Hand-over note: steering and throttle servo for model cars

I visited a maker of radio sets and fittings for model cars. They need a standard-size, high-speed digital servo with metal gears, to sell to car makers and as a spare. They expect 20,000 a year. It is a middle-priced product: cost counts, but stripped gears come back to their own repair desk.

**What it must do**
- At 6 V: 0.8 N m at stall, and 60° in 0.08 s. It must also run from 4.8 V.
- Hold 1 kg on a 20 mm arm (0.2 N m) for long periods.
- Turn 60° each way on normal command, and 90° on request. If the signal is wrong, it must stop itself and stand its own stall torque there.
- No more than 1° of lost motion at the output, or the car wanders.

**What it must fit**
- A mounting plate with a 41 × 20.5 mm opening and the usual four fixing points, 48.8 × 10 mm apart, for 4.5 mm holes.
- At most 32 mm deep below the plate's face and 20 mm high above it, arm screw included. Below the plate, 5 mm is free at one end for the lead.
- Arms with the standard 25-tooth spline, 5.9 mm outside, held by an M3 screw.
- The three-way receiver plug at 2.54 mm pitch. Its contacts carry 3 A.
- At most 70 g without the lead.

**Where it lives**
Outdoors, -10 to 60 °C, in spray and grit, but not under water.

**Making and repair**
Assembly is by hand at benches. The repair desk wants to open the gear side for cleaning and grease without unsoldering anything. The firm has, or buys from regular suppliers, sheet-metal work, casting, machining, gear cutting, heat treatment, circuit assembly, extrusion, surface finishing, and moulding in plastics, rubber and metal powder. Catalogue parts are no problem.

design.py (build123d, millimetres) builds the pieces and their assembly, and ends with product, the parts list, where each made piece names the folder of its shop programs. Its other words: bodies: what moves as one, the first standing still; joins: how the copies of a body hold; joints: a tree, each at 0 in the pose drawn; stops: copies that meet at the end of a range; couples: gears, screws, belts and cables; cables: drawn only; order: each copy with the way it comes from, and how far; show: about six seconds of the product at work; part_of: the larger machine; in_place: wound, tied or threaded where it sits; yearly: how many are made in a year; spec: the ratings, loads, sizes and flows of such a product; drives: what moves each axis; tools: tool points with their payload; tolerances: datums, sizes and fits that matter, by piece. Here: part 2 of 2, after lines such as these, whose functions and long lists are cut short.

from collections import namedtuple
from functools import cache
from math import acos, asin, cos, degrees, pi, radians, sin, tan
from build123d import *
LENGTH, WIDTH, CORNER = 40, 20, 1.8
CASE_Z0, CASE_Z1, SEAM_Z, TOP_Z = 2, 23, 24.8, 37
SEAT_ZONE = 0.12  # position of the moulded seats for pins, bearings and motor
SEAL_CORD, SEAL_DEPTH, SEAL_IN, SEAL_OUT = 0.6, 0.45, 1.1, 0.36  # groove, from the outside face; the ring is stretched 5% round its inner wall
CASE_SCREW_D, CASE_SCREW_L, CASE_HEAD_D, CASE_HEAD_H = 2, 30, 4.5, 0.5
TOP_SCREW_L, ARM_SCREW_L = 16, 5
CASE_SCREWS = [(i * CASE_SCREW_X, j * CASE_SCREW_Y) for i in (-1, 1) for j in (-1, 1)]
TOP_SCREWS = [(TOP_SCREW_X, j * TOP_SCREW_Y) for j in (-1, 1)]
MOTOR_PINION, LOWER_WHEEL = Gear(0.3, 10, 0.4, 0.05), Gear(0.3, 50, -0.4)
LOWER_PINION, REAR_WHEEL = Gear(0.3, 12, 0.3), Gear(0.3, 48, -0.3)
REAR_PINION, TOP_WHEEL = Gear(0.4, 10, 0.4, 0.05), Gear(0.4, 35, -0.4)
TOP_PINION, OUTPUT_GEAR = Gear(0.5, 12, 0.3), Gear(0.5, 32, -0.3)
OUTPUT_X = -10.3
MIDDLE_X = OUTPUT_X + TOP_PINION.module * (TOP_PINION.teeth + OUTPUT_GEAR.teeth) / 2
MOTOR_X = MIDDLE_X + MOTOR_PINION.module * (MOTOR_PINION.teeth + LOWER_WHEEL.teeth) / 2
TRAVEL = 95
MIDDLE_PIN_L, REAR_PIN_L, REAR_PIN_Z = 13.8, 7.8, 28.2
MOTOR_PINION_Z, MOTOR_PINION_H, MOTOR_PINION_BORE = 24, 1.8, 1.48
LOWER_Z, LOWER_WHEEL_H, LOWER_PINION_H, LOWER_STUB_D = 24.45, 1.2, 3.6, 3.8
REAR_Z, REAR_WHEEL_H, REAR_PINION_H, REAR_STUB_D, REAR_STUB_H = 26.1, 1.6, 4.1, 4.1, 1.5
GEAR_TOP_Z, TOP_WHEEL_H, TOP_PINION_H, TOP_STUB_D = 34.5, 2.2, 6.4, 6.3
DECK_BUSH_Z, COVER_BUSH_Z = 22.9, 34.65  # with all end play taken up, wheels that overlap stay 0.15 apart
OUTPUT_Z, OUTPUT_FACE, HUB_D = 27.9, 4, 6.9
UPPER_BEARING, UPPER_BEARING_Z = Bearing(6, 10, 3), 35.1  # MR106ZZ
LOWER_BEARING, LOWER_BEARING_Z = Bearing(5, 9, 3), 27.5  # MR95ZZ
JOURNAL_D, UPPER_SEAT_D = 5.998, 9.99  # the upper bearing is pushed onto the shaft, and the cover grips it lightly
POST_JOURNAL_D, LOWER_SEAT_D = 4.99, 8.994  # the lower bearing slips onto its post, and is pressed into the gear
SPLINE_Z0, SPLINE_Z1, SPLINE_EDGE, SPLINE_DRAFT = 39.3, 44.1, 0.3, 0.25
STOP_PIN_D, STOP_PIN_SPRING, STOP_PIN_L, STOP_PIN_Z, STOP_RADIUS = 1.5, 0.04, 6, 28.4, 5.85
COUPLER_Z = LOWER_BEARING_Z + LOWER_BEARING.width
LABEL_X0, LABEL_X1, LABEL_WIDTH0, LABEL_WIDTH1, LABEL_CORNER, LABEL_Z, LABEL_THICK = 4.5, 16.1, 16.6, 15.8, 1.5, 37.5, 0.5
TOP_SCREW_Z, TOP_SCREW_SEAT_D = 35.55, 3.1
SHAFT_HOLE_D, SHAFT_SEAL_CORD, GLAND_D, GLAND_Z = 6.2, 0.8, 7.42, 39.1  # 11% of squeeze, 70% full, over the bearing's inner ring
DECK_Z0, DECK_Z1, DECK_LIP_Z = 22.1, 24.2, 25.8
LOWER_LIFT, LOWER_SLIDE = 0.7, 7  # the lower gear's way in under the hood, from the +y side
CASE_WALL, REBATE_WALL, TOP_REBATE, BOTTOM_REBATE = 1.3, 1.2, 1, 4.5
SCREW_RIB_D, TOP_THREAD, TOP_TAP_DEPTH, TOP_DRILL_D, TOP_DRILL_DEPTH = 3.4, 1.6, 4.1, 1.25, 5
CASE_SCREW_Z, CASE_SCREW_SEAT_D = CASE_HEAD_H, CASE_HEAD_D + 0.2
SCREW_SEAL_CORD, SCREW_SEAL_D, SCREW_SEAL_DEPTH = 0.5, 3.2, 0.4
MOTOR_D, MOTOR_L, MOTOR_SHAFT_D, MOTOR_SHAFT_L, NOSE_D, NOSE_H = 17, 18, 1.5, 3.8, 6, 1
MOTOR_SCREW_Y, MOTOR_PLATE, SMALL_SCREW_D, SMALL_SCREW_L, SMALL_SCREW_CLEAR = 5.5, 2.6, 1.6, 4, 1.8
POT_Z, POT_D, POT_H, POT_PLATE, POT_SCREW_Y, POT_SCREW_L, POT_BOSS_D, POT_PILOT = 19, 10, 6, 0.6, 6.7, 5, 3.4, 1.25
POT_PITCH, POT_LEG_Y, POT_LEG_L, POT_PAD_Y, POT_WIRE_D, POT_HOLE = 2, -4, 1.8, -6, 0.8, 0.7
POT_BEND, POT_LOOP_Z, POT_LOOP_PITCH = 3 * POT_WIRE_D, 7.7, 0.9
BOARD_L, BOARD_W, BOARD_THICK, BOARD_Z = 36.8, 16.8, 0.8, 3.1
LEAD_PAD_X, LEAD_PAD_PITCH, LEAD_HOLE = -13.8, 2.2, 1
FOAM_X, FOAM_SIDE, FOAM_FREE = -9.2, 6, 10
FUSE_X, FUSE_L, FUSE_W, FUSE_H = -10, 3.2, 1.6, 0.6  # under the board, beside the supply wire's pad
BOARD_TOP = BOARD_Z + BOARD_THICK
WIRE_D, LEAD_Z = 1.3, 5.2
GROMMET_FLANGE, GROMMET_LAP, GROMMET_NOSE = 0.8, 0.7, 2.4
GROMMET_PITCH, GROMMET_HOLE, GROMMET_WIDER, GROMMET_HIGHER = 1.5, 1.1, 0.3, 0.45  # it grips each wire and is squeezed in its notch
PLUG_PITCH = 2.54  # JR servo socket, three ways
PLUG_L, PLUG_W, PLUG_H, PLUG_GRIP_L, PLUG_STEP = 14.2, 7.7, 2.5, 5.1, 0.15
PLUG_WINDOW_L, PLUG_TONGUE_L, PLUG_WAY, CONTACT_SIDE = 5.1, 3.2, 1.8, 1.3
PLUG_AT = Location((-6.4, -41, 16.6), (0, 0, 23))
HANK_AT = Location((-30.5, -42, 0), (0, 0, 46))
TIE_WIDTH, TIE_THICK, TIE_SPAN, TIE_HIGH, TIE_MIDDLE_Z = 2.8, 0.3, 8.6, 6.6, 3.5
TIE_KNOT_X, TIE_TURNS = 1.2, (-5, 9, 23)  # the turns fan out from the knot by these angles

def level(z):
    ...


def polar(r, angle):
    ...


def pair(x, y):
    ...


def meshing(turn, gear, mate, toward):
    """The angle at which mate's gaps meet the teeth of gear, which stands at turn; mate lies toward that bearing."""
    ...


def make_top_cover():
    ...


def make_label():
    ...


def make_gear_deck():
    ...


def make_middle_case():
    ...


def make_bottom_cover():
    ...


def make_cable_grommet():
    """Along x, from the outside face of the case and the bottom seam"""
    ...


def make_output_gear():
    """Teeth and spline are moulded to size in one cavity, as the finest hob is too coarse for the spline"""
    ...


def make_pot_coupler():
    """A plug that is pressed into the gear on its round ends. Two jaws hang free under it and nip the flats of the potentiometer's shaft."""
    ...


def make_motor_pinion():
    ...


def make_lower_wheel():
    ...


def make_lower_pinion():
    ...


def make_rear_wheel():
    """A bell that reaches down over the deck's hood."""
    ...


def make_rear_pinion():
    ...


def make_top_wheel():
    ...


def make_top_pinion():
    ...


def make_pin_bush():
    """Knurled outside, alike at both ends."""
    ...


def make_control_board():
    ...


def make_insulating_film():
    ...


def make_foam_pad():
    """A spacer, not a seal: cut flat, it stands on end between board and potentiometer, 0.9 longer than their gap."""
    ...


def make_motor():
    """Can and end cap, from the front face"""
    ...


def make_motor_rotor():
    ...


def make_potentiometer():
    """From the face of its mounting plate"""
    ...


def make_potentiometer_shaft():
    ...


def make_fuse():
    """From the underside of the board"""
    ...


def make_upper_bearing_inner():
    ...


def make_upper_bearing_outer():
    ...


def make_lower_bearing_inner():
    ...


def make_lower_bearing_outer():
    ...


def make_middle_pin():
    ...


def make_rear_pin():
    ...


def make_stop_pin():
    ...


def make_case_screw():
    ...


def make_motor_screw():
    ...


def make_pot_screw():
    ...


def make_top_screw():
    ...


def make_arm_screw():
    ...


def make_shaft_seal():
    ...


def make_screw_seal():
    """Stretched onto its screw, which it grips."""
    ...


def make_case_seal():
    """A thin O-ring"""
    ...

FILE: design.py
def make_plug_housing():
    """Along x from the end where the wires enter, latch side up."""
    ways = [(0, k * PLUG_PITCH, 0) for k in (-1, 0, 1)]
    ahead = (Align.MIN, Align.CENTER, Align.CENTER)
    with BuildPart() as plug:
        Box(PLUG_L, PLUG_W, PLUG_H, align=ahead)
        chamfer(plug.edges().filter_by(Axis.X).group_by(Axis.Z)[0], 0.4)
        Box(PLUG_GRIP_L, PLUG_W + 2 * PLUG_STEP, PLUG_H + 2 * PLUG_STEP, align=ahead)
        with Locations(*ways):
            Box(PLUG_L - 0.8, PLUG_WAY, PLUG_WAY - 0.3, align=ahead, mode=Mode.SUBTRACT)
            Box(PLUG_L, 1, 1, align=ahead, mode=Mode.SUBTRACT)
            with Locations((PLUG_GRIP_L, 0, PLUG_H / 2)):
                Box(PLUG_WINDOW_L, PLUG_WAY, PLUG_H, align=ahead, mode=Mode.SUBTRACT)
            with Locations((PLUG_GRIP_L, 0, PLUG_H / 2 - 0.3)):
                Box(PLUG_TONGUE_L, PLUG_WAY - 0.4, 0.4, align=ahead)
        # A raised pad on each tongue, and a funnel at the mouth of each way
        with BuildSketch(level(PLUG_H / 2 - 0.1)):
            with Locations(*[(PLUG_GRIP_L, y) for _, y, _ in ways]):
                SlotOverall(2 * PLUG_TONGUE_L - 0.8, PLUG_WAY - 0.8)
        extrude(amount=0.1)
        with BuildSketch(Plane.YZ.offset(PLUG_L)):
            with Locations(*[(y, 0) for _, y, _ in ways]):
                Rectangle(PLUG_WAY, PLUG_WAY)
        extrude(amount=-0.45, taper=45, mode=Mode.SUBTRACT)
        with Locations((PLUG_GRIP_L + PLUG_TONGUE_L, 0, PLUG_H / 2)):
            Box(PLUG_WINDOW_L - PLUG_TONGUE_L, 2 * PLUG_PITCH, 0.8, align=ahead, mode=Mode.SUBTRACT)
    return plug.part


def make_plug_contact():
    """A crimp socket for a 0.64 pin; its collar stands behind the housing's tongue."""
    ahead = (Align.MIN, Align.CENTER, Align.CENTER)
    with BuildPart() as contact:
        with Locations((2, 0, -0.1)):
            Box(PLUG_L - 2.8, CONTACT_SIDE, CONTACT_SIDE, align=ahead)
        with Locations((PLUG_GRIP_L + PLUG_TONGUE_L + 0.1, 0, 0.1)):
            Box(1, PLUG_WAY - 0.1, 1.7, align=ahead)
        chamfer(contact.edges().filter_by(Axis.X).group_by(Axis.Z)[-1], 0.3)
        with Locations((PLUG_L - 5, 0, -0.05)):
            Box(5, 0.7, 0.7, align=ahead, mode=Mode.SUBTRACT)
    return contact.part


def make_twist_tie():
    """Foil on a wire core: three turns round the hank, which lies along x, then the knot and its tail."""
    knot_y, knot_z, side = -TIE_SPAN / 2 - TIE_THICK, TIE_HIGH - 1.6, TIE_SPAN + 2 * TIE_THICK
    with BuildPart() as tie:
        for k, angle in enumerate(TIE_TURNS):
            lean, over = tan(radians(angle)), k * TIE_THICK
            with BuildSketch(Plane.YZ.offset(TIE_KNOT_X), mode=Mode.PRIVATE) as loop:
                RectangleRounded(side + 2 * over, TIE_HIGH + over, 1.8 + over)
            with BuildPart(mode=Mode.PRIVATE) as turn:
                extrude(loop.sketch, amount=TIE_SPAN, both=True)
                with Locations(Location((TIE_KNOT_X - lean * side / 2, 0, 0), angle)):
                    Box(TIE_WIDTH, 2 * side, 2 * TIE_HIGH, mode=Mode.INTERSECT)
            with Locations((0, 0, TIE_MIDDLE_Z + over / 3)):
                add(turn.part)
        with Locations((TIE_KNOT_X, knot_y - 0.3, knot_z)):
            Cylinder(0.9, 2.2, rotation=(0, 90, 0))
        with BuildSketch(level(knot_z - 0.9)):
            with BuildLine():
                ThreePointArc((TIE_KNOT_X, knot_y - 0.5), (3, -6.6), (5.6, -5.4))
            trace(line_width=0.6)
        extrude(amount=TIE_WIDTH / 2, both=True)
        with BuildSketch(Plane.YZ):
            with Locations((0, TIE_MIDDLE_Z)):
                RectangleRounded(TIE_SPAN, TIE_HIGH - 2 * TIE_THICK, 1.8 - TIE_THICK)
        extrude(amount=TIE_SPAN, both=True, mode=Mode.SUBTRACT)
    return tie.part


if __name__ == "__main__":
    flip = Rot(180, 0, 0)
    top_turn = meshing(0, OUTPUT_GEAR, TOP_PINION, 0)
    rear_turn = meshing(top_turn, TOP_WHEEL, REAR_PINION, 0)
    lower_turn = meshing(rear_turn, REAR_WHEEL, LOWER_PINION, 180)
    motor_turn = meshing(lower_turn, LOWER_WHEEL, MOTOR_PINION, 0)
    bush, contact = make_pin_bush(), make_plug_contact()
    case_seal, screw_seal = make_case_seal(), make_screw_seal()
    case_screw, top_screw, motor_screw, pot_screw = make_case_screw(), make_top_screw(), make_motor_screw(), make_pot_screw()
    assembly = Compound(children=[
        Location() * make_middle_case(),  # Middle case-1
        Location() * make_gear_deck(),  # Gear deck-1
        Location() * make_top_cover(),  # Top cover-1
        Location() * make_bottom_cover(),  # Bottom cover-1
        Location((0, 0, LABEL_Z)) * make_label(),  # Label-1
        Location((OUTPUT_X, 0, OUTPUT_Z)) * make_output_gear(),  # Output gear-1
        Location((OUTPUT_X, 0, COUPLER_Z)) * make_pot_coupler(),  # Pot coupler-1
        Location((OUTPUT_X - STOP_RADIUS, 0, STOP_PIN_Z)) * make_stop_pin(),  # Stop pin-1
        Location((OUTPUT_X, 0, SPLINE_Z1)) * make_arm_screw(),  # Arm screw-1
        Location((OUTPUT_X, 0, UPPER_BEARING_Z)) * make_upper_bearing_inner(),  # Upper bearing inner-1
        Location((OUTPUT_X, 0, UPPER_BEARING_Z)) * make_upper_bearing_outer(),  # Upper bearing outer-1
        Location((OUTPUT_X, 0, LOWER_BEARING_Z)) * make_lower_bearing_inner(),  # Lower bearing inner-1
        Location((OUTPUT_X, 0, LOWER_BEARING_Z)) * make_lower_bearing_outer(),  # Lower bearing outer-1
        Location((MIDDLE_X, 0, GEAR_TOP_Z), top_turn) * flip * make_top_pinion(),  # Top pinion-1
        Location((MIDDLE_X, 0, GEAR_TOP_Z - TOP_WHEEL_H), top_turn) * make_top_wheel(),  # Top wheel-1
        Location((MOTOR_X, 0, GEAR_TOP_Z - REAR_PINION_H), rear_turn) * make_rear_pinion(),  # Rear pinion-1
        Location((MOTOR_X, 0, REAR_Z), rear_turn) * make_rear_wheel(),  # Rear wheel-1
        Location((MIDDLE_X, 0, LOWER_Z), lower_turn) * make_lower_pinion(),  # Lower pinion-1
        Location((MIDDLE_X, 0, LOWER_Z), lower_turn) * make_lower_wheel(),  # Lower wheel-1
        Location((MOTOR_X, 0, MOTOR_PINION_Z), motor_turn) * make_motor_pinion(),  # Motor pinion-1
        Location((MIDDLE_X, 0, DECK_BUSH_Z)) * make_middle_pin(),  # Middle pin-1
        Location((MOTOR_X, 0, REAR_PIN_Z)) * make_rear_pin(),  # Rear pin-1
        Location((MIDDLE_X, 0, DECK_BUSH_Z)) * bush,  # Pin bush-1
        Location((MIDDLE_X, 0, COVER_BUSH_Z)) * bush,  # Pin bush-2
        Location((MOTOR_X, 0, COVER_BUSH_Z)) * bush,  # Pin bush-3
        Location((MOTOR_X, 0, DECK_Z0)) * make_motor(),  # Motor-1
        Location((MOTOR_X, 0, DECK_Z0)) * make_motor_rotor(),  # Motor rotor-1
        Location((OUTPUT_X, 0, POT_Z)) * make_potentiometer(),  # Potentiometer-1
        Location((OUTPUT_X, 0, POT_Z)) * make_potentiometer_shaft(),  # Potentiometer shaft-1
        Location((0, 0, BOARD_Z)) * make_control_board(),  # Control board-1
        Location((FUSE_X, 0, BOARD_Z)) * make_fuse(),  # Fuse-1
        Location((MOTOR_X, 0, BOARD_TOP)) * make_insulating_film(),  # Insulating film-1
        Location((FOAM_X - FOAM_SIDE / 2, 0, BOARD_TOP + FOAM_FREE / 2), (0, 90, 0)) * make_foam_pad(),  # Foam pad-1
        Location((-LENGTH / 2, 0, CASE_Z0)) * make_cable_grommet(),  # Cable grommet-1
        Location((0, 0, CASE_Z0 - SEAL_DEPTH / 2)) * case_seal,  # Case seal-1
        Location((0, 0, CASE_Z1 + SEAL_DEPTH / 2)) * case_seal,  # Case seal-2
        Location((0, 0, SEAM_Z - SEAL_DEPTH / 2)) * case_seal,  # Case seal-3
        Location((OUTPUT_X, 0, GLAND_Z - SHAFT_SEAL_CORD / 2)) * make_shaft_seal(),  # Shaft seal-1
        *[Location((x, y, CASE_SCREW_Z + SCREW_SEAL_DEPTH / 2)) * screw_seal for x, y in CASE_SCREWS],  # Screw seal
        *[Location((x, y, CASE_SCREW_Z)) * flip * case_screw for x, y in CASE_SCREWS],  # Case screw
        *[Location((x, y, TOP_SCREW_Z)) * top_screw for x, y in TOP_SCREWS],  # Top screw
        *[Location((x, y, DECK_Z1)) * motor_screw for x, y in pair(MOTOR_X, MOTOR_SCREW_Y)],  # Motor screw
        *[Location((x, y, POT_Z - POT_PLATE)) * flip * pot_screw for x, y in pair(OUTPUT_X, POT_SCREW_Y)],  # Pot screw
        PLUG_AT * make_plug_housing(),  # Plug housing-1
        *[PLUG_AT * Location((0, k * PLUG_PITCH, 0)) * contact for k in (-1, 0, 1)],  # Plug contact
        HANK_AT * make_twist_tie(),  # Twist tie-1
    ])


# ---------------------------------------------------------------- wiring
# The middle wire of the flat lead, in the hank's frame: place, heading, climb, and the ribbon's roll from flat to on edge.
HANK = [
    (26.6, 24.9, 5.2, 200, 0, 0), (21.3, 21.9, 5.2, 222, 0, 0), (16.3, 16.4, 5, 232, -2, 0), (11.3, 9.4, 4.4, 232, -5, 15),
    (6.5, 4.6, 3.2, 210, -8, 60), (0, 3.2, 2.5, 180, 0, 90), (-10, 4.2, 2.5, 178, 0, 90), (-22, 3.4, 2.5, 195, 0, 90),
    (-28, -4, 2.5, 270, 0, 90), (-20, -11.5, 2.5, 360, 0, 90), (-8, -8, 2.5, 25, 0, 90), (0, -3.2, 2.5, 10, 0, 90),
    (10, -3.6, 2.5, -8, 0, 90), (19.6, -5.2, 2.5, 0, 0, 90), (25.2, 0.4, 2.5, 90, 0, 90), (19.6, 6, 2.5, 180, 0, 90),
    (10, 3.4, 2.5, 196, 0, 90), (0, 1.6, 2.5, 180, 0, 90), (-10, 2.4, 2.5, 178, 0, 90), (-21.5, 1.8, 2.5, 195, 0, 90),
    (-26.3, -4, 2.5, 270, 0, 90), (-20, -9.9, 2.5, 360, 0, 90), (-8.5, -6.4, 2.5, 25, 0, 90), (0, -1.6, 2.5, 10, 0, 90),
    (10, -2.2, 2.5, -8, 0, 90), (19.6, -3.8, 2.5, 0, 0, 90), (23.8, 0.4, 2.5, 90, 0, 90), (19.6, 4.6, 2.5, 180, 0, 90),
    (10, 2, 2.5, 196, 0, 90), (0, 0, 2.5, 180, 0, 90), (-10, 0.6, 2.5, 180, 0, 90), (-19, -1.5, 3.5, 200, 15, 90),
    (-26, 0.5, 6.3, 110, 8, 90), (-21, 5, 6.6, 0, 0, 90), (-10, 2.4, 6.2, -12, -3, 45), (0, 1.6, 5.4, 0, 0, 0),
    (7.6, -1, 7.2, -48, 25, 0), (11.6, -8.4, 12.4, -66, 32, 0),
]


def lead_wire(k):
    """One wire of the lead, from its pad through the grommet and the hank to its contact: k is 1 black, 0 red, -1 white."""
    inside, outside = -LENGTH / 2 + CASE_WALL + GROMMET_FLANGE, -LENGTH / 2 - GROMMET_FLANGE - GROMMET_NOSE
    way = [["case", [LEAD_PAD_X, k * LEAD_PAD_PITCH, BOARD_TOP], [-0.8, -0.35 * k, 0.5]],
           ["case", [inside, k * GROMMET_PITCH, LEAD_Z], [-1, 0, 0]], ["case", [outside, k * GROMMET_PITCH, LEAD_Z], [-1, 0, 0]]]
    rows = [HANK_AT * Location((u, v, z), heading) * Rot(0, -climb, 0) * Rot(-roll, 0, 0) * Pos(0, -k * WIRE_D, 0) for u, v, z, heading, climb, roll in HANK]
    rows += [PLUG_AT * Pos(x, -k * PLUG_PITCH, 0) for x in (0, 2)]
    return way + [["case", list(row.position), list(row.x_axis.direction)] for row in rows]


# The potentiometer's wires lie one above the other in a loop between foam and motor: place and heading.
# At 44 long they are soldered with the board beside the case, and folded in after
POT_LOOP = [(-5.7, POT_LEG_Y, 0), (-3.3, -1.6, 90), (-4.25, 1, 125), (-5.2, 3.6, 90), (-2.8, 6, 0), (-0.4, 3.6, -90),
            (-0.9, 0, -90), (-0.9, -3.3, -90), (-3.3, -5.7, 180), (-5.7, POT_PAD_Y, 180)]


def pot_wire(k):
    """From its leg round the loop to its pad: k is -1 red, 0 white, 1 black."""
    leg, pad, z = OUTPUT_X - k * POT_PITCH, OUTPUT_X + k * POT_PITCH, POT_LOOP_Z - k * POT_LOOP_PITCH
    down = [0, 0, -1]
    start = [([leg, POT_LEG_Y, POT_Z - POT_H - POT_LEG_L], down), ([leg + POT_BEND, POT_LEG_Y, z], [1, 0, 0])]
    loop = [([x, y, z], [*polar(1, radians(heading)), 0]) for x, y, heading in POT_LOOP]
    end = [([pad + POT_BEND, POT_PAD_Y, z], [-1, 0, 0]), ([pad, POT_PAD_Y, BOARD_TOP], down)]
    return [["case", place, way] for place, way in start + loop + end]


def made(folder, material, finish):
    return {"folder": folder, "material": material, "finish": finish}


def thread(male, d, pitch, start, length):
    return {"male": male, "d": d, "pitch": pitch, "from": list(start), "to": [start[0], start[1], start[2] - length]}


def hinge(name, body, x, z, **more):
    return {"name": name, "type": "hinge", "on": "case", "moves": body, "at": [x, 0, z], "axis": [0, 0, 1], **more}


def mesh(follows, drive, small, large, between):
    return {"follows": follows, "drive": drive, "ratio": -large.teeth / small.teeth, "between": between}


def put(*copies, side=1, travel=20):
    return {"put": list(copies), "from": [0, 0, side], "travel": travel}


def numbered(name, count):
    return [f"{name}-{k + 1}" for k in range(count)]


MOTOR = "coreless DC motor 17 x 18, 6 V 4 W, 23400 rpm, stall 7 mNm at 2.9 A, with suppression ring"
POT = "servo potentiometer 5 k linear, 220 degrees, flatted 3 mm shaft"
# The steel pinions and wheels are cut from bar that is sold hardened and tempered (34 HRC, yield 900 MPa), so their bores stay as reamed.
# At stall the flanks of the last three meshes bear 1000, 1490 and 1300 MPa, and begin to yield at 1600.
NYLON, STEEL, BRASS = "PA6-GF30", "alloy steel 42CrMo4", "brass C360"

product = {
    "name": "Standard digital metal-gear servo actuator",
    "yearly": 20000,
    "pieces": {
        "Middle case": made("middle_case", "aluminium 6063-T6", "#2f86d0 anodised aluminium"),
        "Gear deck": made("gear_deck", NYLON, "#38383a plastic"),
        "Top cover": made("top_cover", NYLON, "#38383a plastic"),
        "Bottom cover": made("bottom_cover", NYLON, "#38383a plastic"),
        "Label": made("label", "PET", "#6fa3dc plastic"),
        "Output gear": made("output_gear", STEEL, "blackened steel"),
        "Pot coupler": made("pot_coupler", "acetal (POM)", "white plastic"),
        "Top pinion": made("top_pinion", STEEL, "steel"),
        "Top wheel": made("top_wheel", STEEL, "steel"),
        "Rear pinion": made("rear_pinion", STEEL, "steel"),
        "Rear wheel": made("rear_wheel", STEEL, "steel"),
        "Lower pinion": made("lower_pinion", STEEL, "steel"),
        "Lower wheel": made("lower_wheel", BRASS, "brass"),
        "Motor pinion": made("motor_pinion", BRASS, "brass"),
        "Pin bush": made("pin_bush", BRASS, "brass"),
        "Control board": made("control_board", "FR4", "green plastic"),
        "Insulating film": made("insulating_film", "PET", "clear"),
        "Foam pad": made("foam_pad", "foam", "dark grey foam"),
        "Cable grommet": made("cable_grommet", "rubber NBR", "black rubber"),
        "Motor": {"bought": MOTOR, "material": "steel", "finish": "zinc steel", "grams": 15,
                  "threads": [thread(False, SMALL_SCREW_D, 0.35, (x, y, 0), MOTOR_PLATE) for x, y in pair(0, MOTOR_SCREW_Y)]},
        "Motor rotor": {"bought": MOTOR, "material": "steel", "finish": "copper", "grams": 3},
        "Potentiometer": {"bought": POT, "finish": "zinc steel", "grams": 1.3},
        "Potentiometer shaft": {"bought": POT, "material": "brass", "finish": "brass", "grams": 0.7},
        "Fuse": {"bought": "chip fuse 3.2 x 1.6 x 0.6, 5 A, at most 0.015 ohm", "finish": "white plastic", "grams": 0.01},
        "Upper bearing inner": {"bought": "ball bearing MR106ZZ 6 x 10 x 3", "material": "bearing steel 100Cr6", "finish": "steel", "grams": 0.25},
        "Upper bearing outer": {"bought": "ball bearing MR106ZZ 6 x 10 x 3", "material": "bearing steel 100Cr6", "finish": "steel", "grams": 0.45},
        "Lower bearing inner": {"bought": "ball bearing MR95ZZ 5 x 9 x 3", "material": "bearing steel 100Cr6", "finish": "steel", "grams": 0.2},
        "Lower bearing outer": {"bought": "ball bearing MR95ZZ 5 x 9 x 3", "material": "bearing steel 100Cr6", "finish": "steel", "grams": 0.4},
        "Middle pin": {"bought": "needle roller DIN 5402 2 x 13.8, hardened and ground", "material": "bearing steel 100Cr6", "finish": "steel"},
        "Rear pin": {"bought": "needle roller DIN 5402 2 x 7.8, hardened and ground", "material": "bearing steel 100Cr6", "finish": "steel"},
        "Stop pin": {"bought": "coiled spring pin ISO 8748 1.5 x 6, heavy duty, hardened", "material": "spring steel", "finish": "steel"},
        "Arm screw": {"bought": "ISO7380 M3x5, thread lock", "finish": "blackened steel"},
        "Top screw": {"bought": "six-lobe cap screw M1.6 x 16, head 3 x 1.6, thread lock, seal coat under the head", "material": "steel", "finish": "blackened steel",
                      "threads": [thread(True, TOP_THREAD, 0.35, (0, 0, 0), TOP_SCREW_L)]},
        "Case screw": {"bought": "thread-forming six-lobe screw 2 x 30 for plastics, wafer head 4.5 x 0.5", "material": "steel", "finish": "blackened steel",
                       "threads": [thread(True, CASE_SCREW_D, -0.6, (0, 0, 8 - CASE_SCREW_L), 8)]},
        "Motor screw": {"bought": "ISO7045 M1.6x4, thread lock"},
        "Pot screw": {"bought": "TAPPING 1.6x5"},
        "Case seal": {"bought": "O-ring 33 x 0.6, cord within 0.05, silicone 50 Shore A", "material": "silicone", "finish": "black rubber"},
        "Screw seal": {"bought": "O-ring 1.9 x 0.5", "material": "rubber NBR", "finish": "black rubber"},
        "Shaft seal": {"bought": "ORING 6x0.8", "material": "rubber NBR"},
        "Plug housing": {"bought": "JR servo plug, 3 ways 2.54 mm, 3 A, with gilt crimp contacts", "material": "PA6", "finish": "#3e4248 plastic", "grams": 0.2},
        "Plug contact": {"bought": "JR servo plug, 3 ways 2.54 mm, 3 A, with gilt crimp contacts", "material": "phosphor bronze", "finish": "gold", "grams": 0.07},
        "Twist tie": {"bought": "foil twist tie for the cable", "material": "PET", "finish": "gold", "grams": 0.1},
    },
    "bodies": {
        "case": ["Middle case-1"],
        "output": ["Output gear-1", "Pot coupler-1", "Stop pin-1", "Arm screw-1", "Upper bearing inner-1", "Lower bearing outer-1", "Potentiometer shaft-1"],
        "top gear": ["Top pinion-1", "Top wheel-1"],
        "rear gear": ["Rear pinion-1", "Rear wheel-1"],
        "lower gear": ["Lower pinion-1", "Lower wheel-1"],
        "rotor": ["Motor rotor-1", "Motor pinion-1"],
    },
    # Teeth key the three wheels, flats the coupler, and a knurl the bushes. The foam has a dab of adhesive on its end, and the film is self-adhesive
    "joins": [
        ["Top pinion-1", "Top wheel-1", "press"], ["Rear pinion-1", "Rear wheel-1", "press"], ["Lower pinion-1", "Lower wheel-1", "press"],
        ["Motor pinion-1", "Motor rotor-1", "press"], ["Stop pin-1", "Output gear-1", "press"], ["Pot coupler-1", "Output gear-1", "press"],
        ["Lower bearing outer-1", "Output gear-1", "press"],
        ["Pin bush-1", "Gear deck-1", "press"], ["Pin bush-2", "Top cover-1", "press"], ["Pin bush-3", "Top cover-1", "press"],
        ["Control board-1", "Motor-1", "solder"], ["Fuse-1", "Control board-1", "solder"],
        ["Label-1", "Top cover-1", "glue"], ["Foam pad-1", "Potentiometer-1", "glue"], ["Insulating film-1", "Motor-1", "glue"],
    ],
    # The output's range is that between its stops; a receiver's usual command is 60 degrees each way, and the firmware goes to 90 at most.
    "joints": [
        hinge("output", "output", OUTPUT_X, UPPER_BEARING_Z, range=[-TRAVEL, TRAVEL]),
        hinge("top gear", "top gear", MIDDLE_X, GEAR_TOP_Z - TOP_WHEEL_H),
        hinge("rear gear", "rear gear", MOTOR_X, GEAR_TOP_Z - REAR_STUB_H),
        hinge("lower gear", "lower gear", MIDDLE_X, LOWER_Z + LOWER_WHEEL_H),
        hinge("rotor", "rotor", MOTOR_X, DECK_Z0),
    ],
    "stops": [{"joint": "output", "at": end, "between": ["Stop pin-1", "Top cover-1"]} for end in (-TRAVEL, TRAVEL)],
    "couples": [
        mesh("top gear", "output", TOP_PINION, OUTPUT_GEAR, ["Top pinion-1", "Output gear-1"]),
        mesh("rear gear", "top gear", REAR_PINION, TOP_WHEEL, ["Rear pinion-1", "Top wheel-1"]),
        mesh("lower gear", "rear gear", LOWER_PINION, REAR_WHEEL, ["Lower pinion-1", "Rear wheel-1"]),
        mesh("rotor", "lower gear", MOTOR_PINION, LOWER_WHEEL, ["Motor pinion-1", "Lower wheel-1"]),
    ],
    "drives": [{"joint": "output", "by": ["Motor-1", "Motor rotor-1"], "rated": 0.2, "peak": 0.8, "speed": 750, "brake": False}],
    # The payload acts on an arm of 20, which the user fits; the tool point stands on the spline
    "tools": [{"on": "Output gear-1", "at": [OUTPUT_X, 0, SPLINE_Z1], "payload_kg": 1}],
    # Supply: 4.8 to 6 V from the receiver, 2.9 A at stall, on the red and black wires (22 AWG) to J1, then through fuse F1.
    # 3.3 V, 10 mA, from regulator U2: controller U1, oscillator U3 and the potentiometer.
    # Command: the white wire, through R1 to U1, whose firmware closes the loop and is no part of this design.
    # Motor: bridge Q1 to Q4, straight to its tabs in J3. Q5 and Q6 lock its two inputs against each other: one high drives, both high brake, both low coast.
    # Potentiometer: three wires to J2, the wiper to U1's converter. No brake or stop button: without supply there is no torque.
    "cables": [
        *[{"d": WIRE_D, "finish": finish, "through": lead_wire(k)} for k, finish in ((1, "black plastic"), (0, "#c8202c plastic"), (-1, "white plastic"))],
        *[{"d": POT_WIRE_D, "finish": finish, "through": pot_wire(k)} for k, finish in ((-1, "#c8202c plastic"), (0, "white plastic"), (1, "black plastic"))],
    ],
    "order": [
        {"group": "motor", "steps": [{"put": ["Motor-1", "Motor rotor-1"]}, put("Motor pinion-1"), put("Insulating film-1", side=-1)]},
        # Pressing closes a pinion's bore by up to 0.01, so the reamer is run through each gear again.
        {"group": "lower gear", "steps": [{"put": ["Lower wheel-1"]}, put("Lower pinion-1")]},
        {"group": "rear gear", "steps": [{"put": ["Rear wheel-1"]}, put("Rear pinion-1")]},
        {"group": "top gear", "steps": [{"put": ["Top pinion-1"]}, put("Top wheel-1")]},
        {"group": "deck", "steps": [  # the potentiometer comes with its three wires soldered on
            {"put": ["Gear deck-1"]}, put("Pin bush-1"), put("Case seal-2", side=-1),
            put("Potentiometer-1", "Potentiometer shaft-1", side=-1), put(*numbered("Pot screw", 2), side=-1), put("Foam pad-1", side=-1),
            {"put": ["@lower gear"], "path": [[0, 0, LOWER_LIFT], [0, LOWER_SLIDE, 0], [0, 0, 15]]}, put("Middle pin-1"),
            put("@motor", side=-1), put(*numbered("Motor screw", 2))]},
        {"group": "output", "steps": [
            {"put": ["Output gear-1"]}, put("Stop pin-1"), put("Pot coupler-1", side=-1), put("Lower bearing outer-1", "Lower bearing inner-1", side=-1)]},
        {"group": "cover", "steps": [{"put": ["Top cover-1"]}, put("Pin bush-2", "Pin bush-3", side=-1)]},
        {"group": "board", "steps": [{"put": ["Control board-1"]}, put("Fuse-1", side=-1)]},
        {"group": "base", "steps": [{"put": ["Bottom cover-1"]}, put("Case seal-1")]},
        *[{"group": f"case screw {k}", "steps": [{"put": [f"Case screw-{k}"]}, put(f"Screw seal-{k}", travel=35)]} for k in range(1, 5)],
        {"put": ["Middle case-1"]},
        put("@deck", travel=30),
        put("Rear pin-1"), put("@rear gear"), put("@output"), put("@top gear"),  # then pins and meshes are greased
        put("Upper bearing inner-1", "Upper bearing outer-1"),
        put("Shaft seal-1"),  # greased; its bore clears the spline
        put("Case seal-3", travel=25),
        put("@cover", travel=25), put(*numbered("Top screw", 2)),  # 0.04 N m
        # The board is programmed first. The lead and the potentiometer's wires are soldered to it outside the case, the motor's tabs from below.
        put("@board", side=-1), put("Cable grommet-1", side=-1),
        put("@base", side=-1), *[put(f"@case screw {k}", side=-1, travel=35) for k in range(1, 5)],  # 0.08 N m
        put("Label-1"), put("Arm screw-1"),
        put("Plug housing-1", *numbered("Plug contact", 3)),
        {"put": ["Twist tie-1"], "in_place": "tied"},
    ],
    "show": [
        {"move": {"output": 60}, "seconds": 1}, {"move": {"output": -60}, "seconds": 1.5},
        {"move": {"output": 90}, "seconds": 1.5}, {"move": {"output": -90}, "seconds": 1.5}, {"move": {"output": 0}, "seconds": 1},
    ],
    "part_of": "radio-controlled model",
    # The seats that set the gear centres and carry the output's bearings are held as close as a mould can; their core pins are trimmed after the first shots.
    # At the tight ends of these bands the lower bearing goes on with 70 N, and the cover closes the upper one's ring by 0.003, half its play.
    "tolerances": {
        "Gear deck": {"features": [
            {"at": [OUTPUT_X, POST_JOURNAL_D / 2, LOWER_BEARING_Z + 1], "size": [-0.05, 0.03], "position": SEAT_ZONE},
            {"at": [MOTOR_X, 0, DECK_Z0 + NOSE_H / 2], "size": [-0.05, 0.03], "position": SEAT_ZONE},
            *[{"at": [x, 0, z], "position": SEAT_ZONE} for x, z in ((MIDDLE_X, DECK_BUSH_Z + 0.5), (MOTOR_X, REAR_PIN_Z + 1))]]},
        "Top cover": {"features": [
            {"at": [OUTPUT_X, UPPER_SEAT_D / 2, UPPER_BEARING_Z + 2.6], "size": [-0.05, 0.05], "position": SEAT_ZONE},
            *[{"at": [x, 0, COVER_BUSH_Z + 1], "position": SEAT_ZONE} for x in (MIDDLE_X, MOTOR_X)]]},
    },
    "spec": {
        "grams": 60,
        "volts": 6, "watts": 17, "use": "vehicle, outdoor", "celsius": [-10, 60],
        "loads": [{"joint": "output", "newton_metres": 0.8}],
    },
}
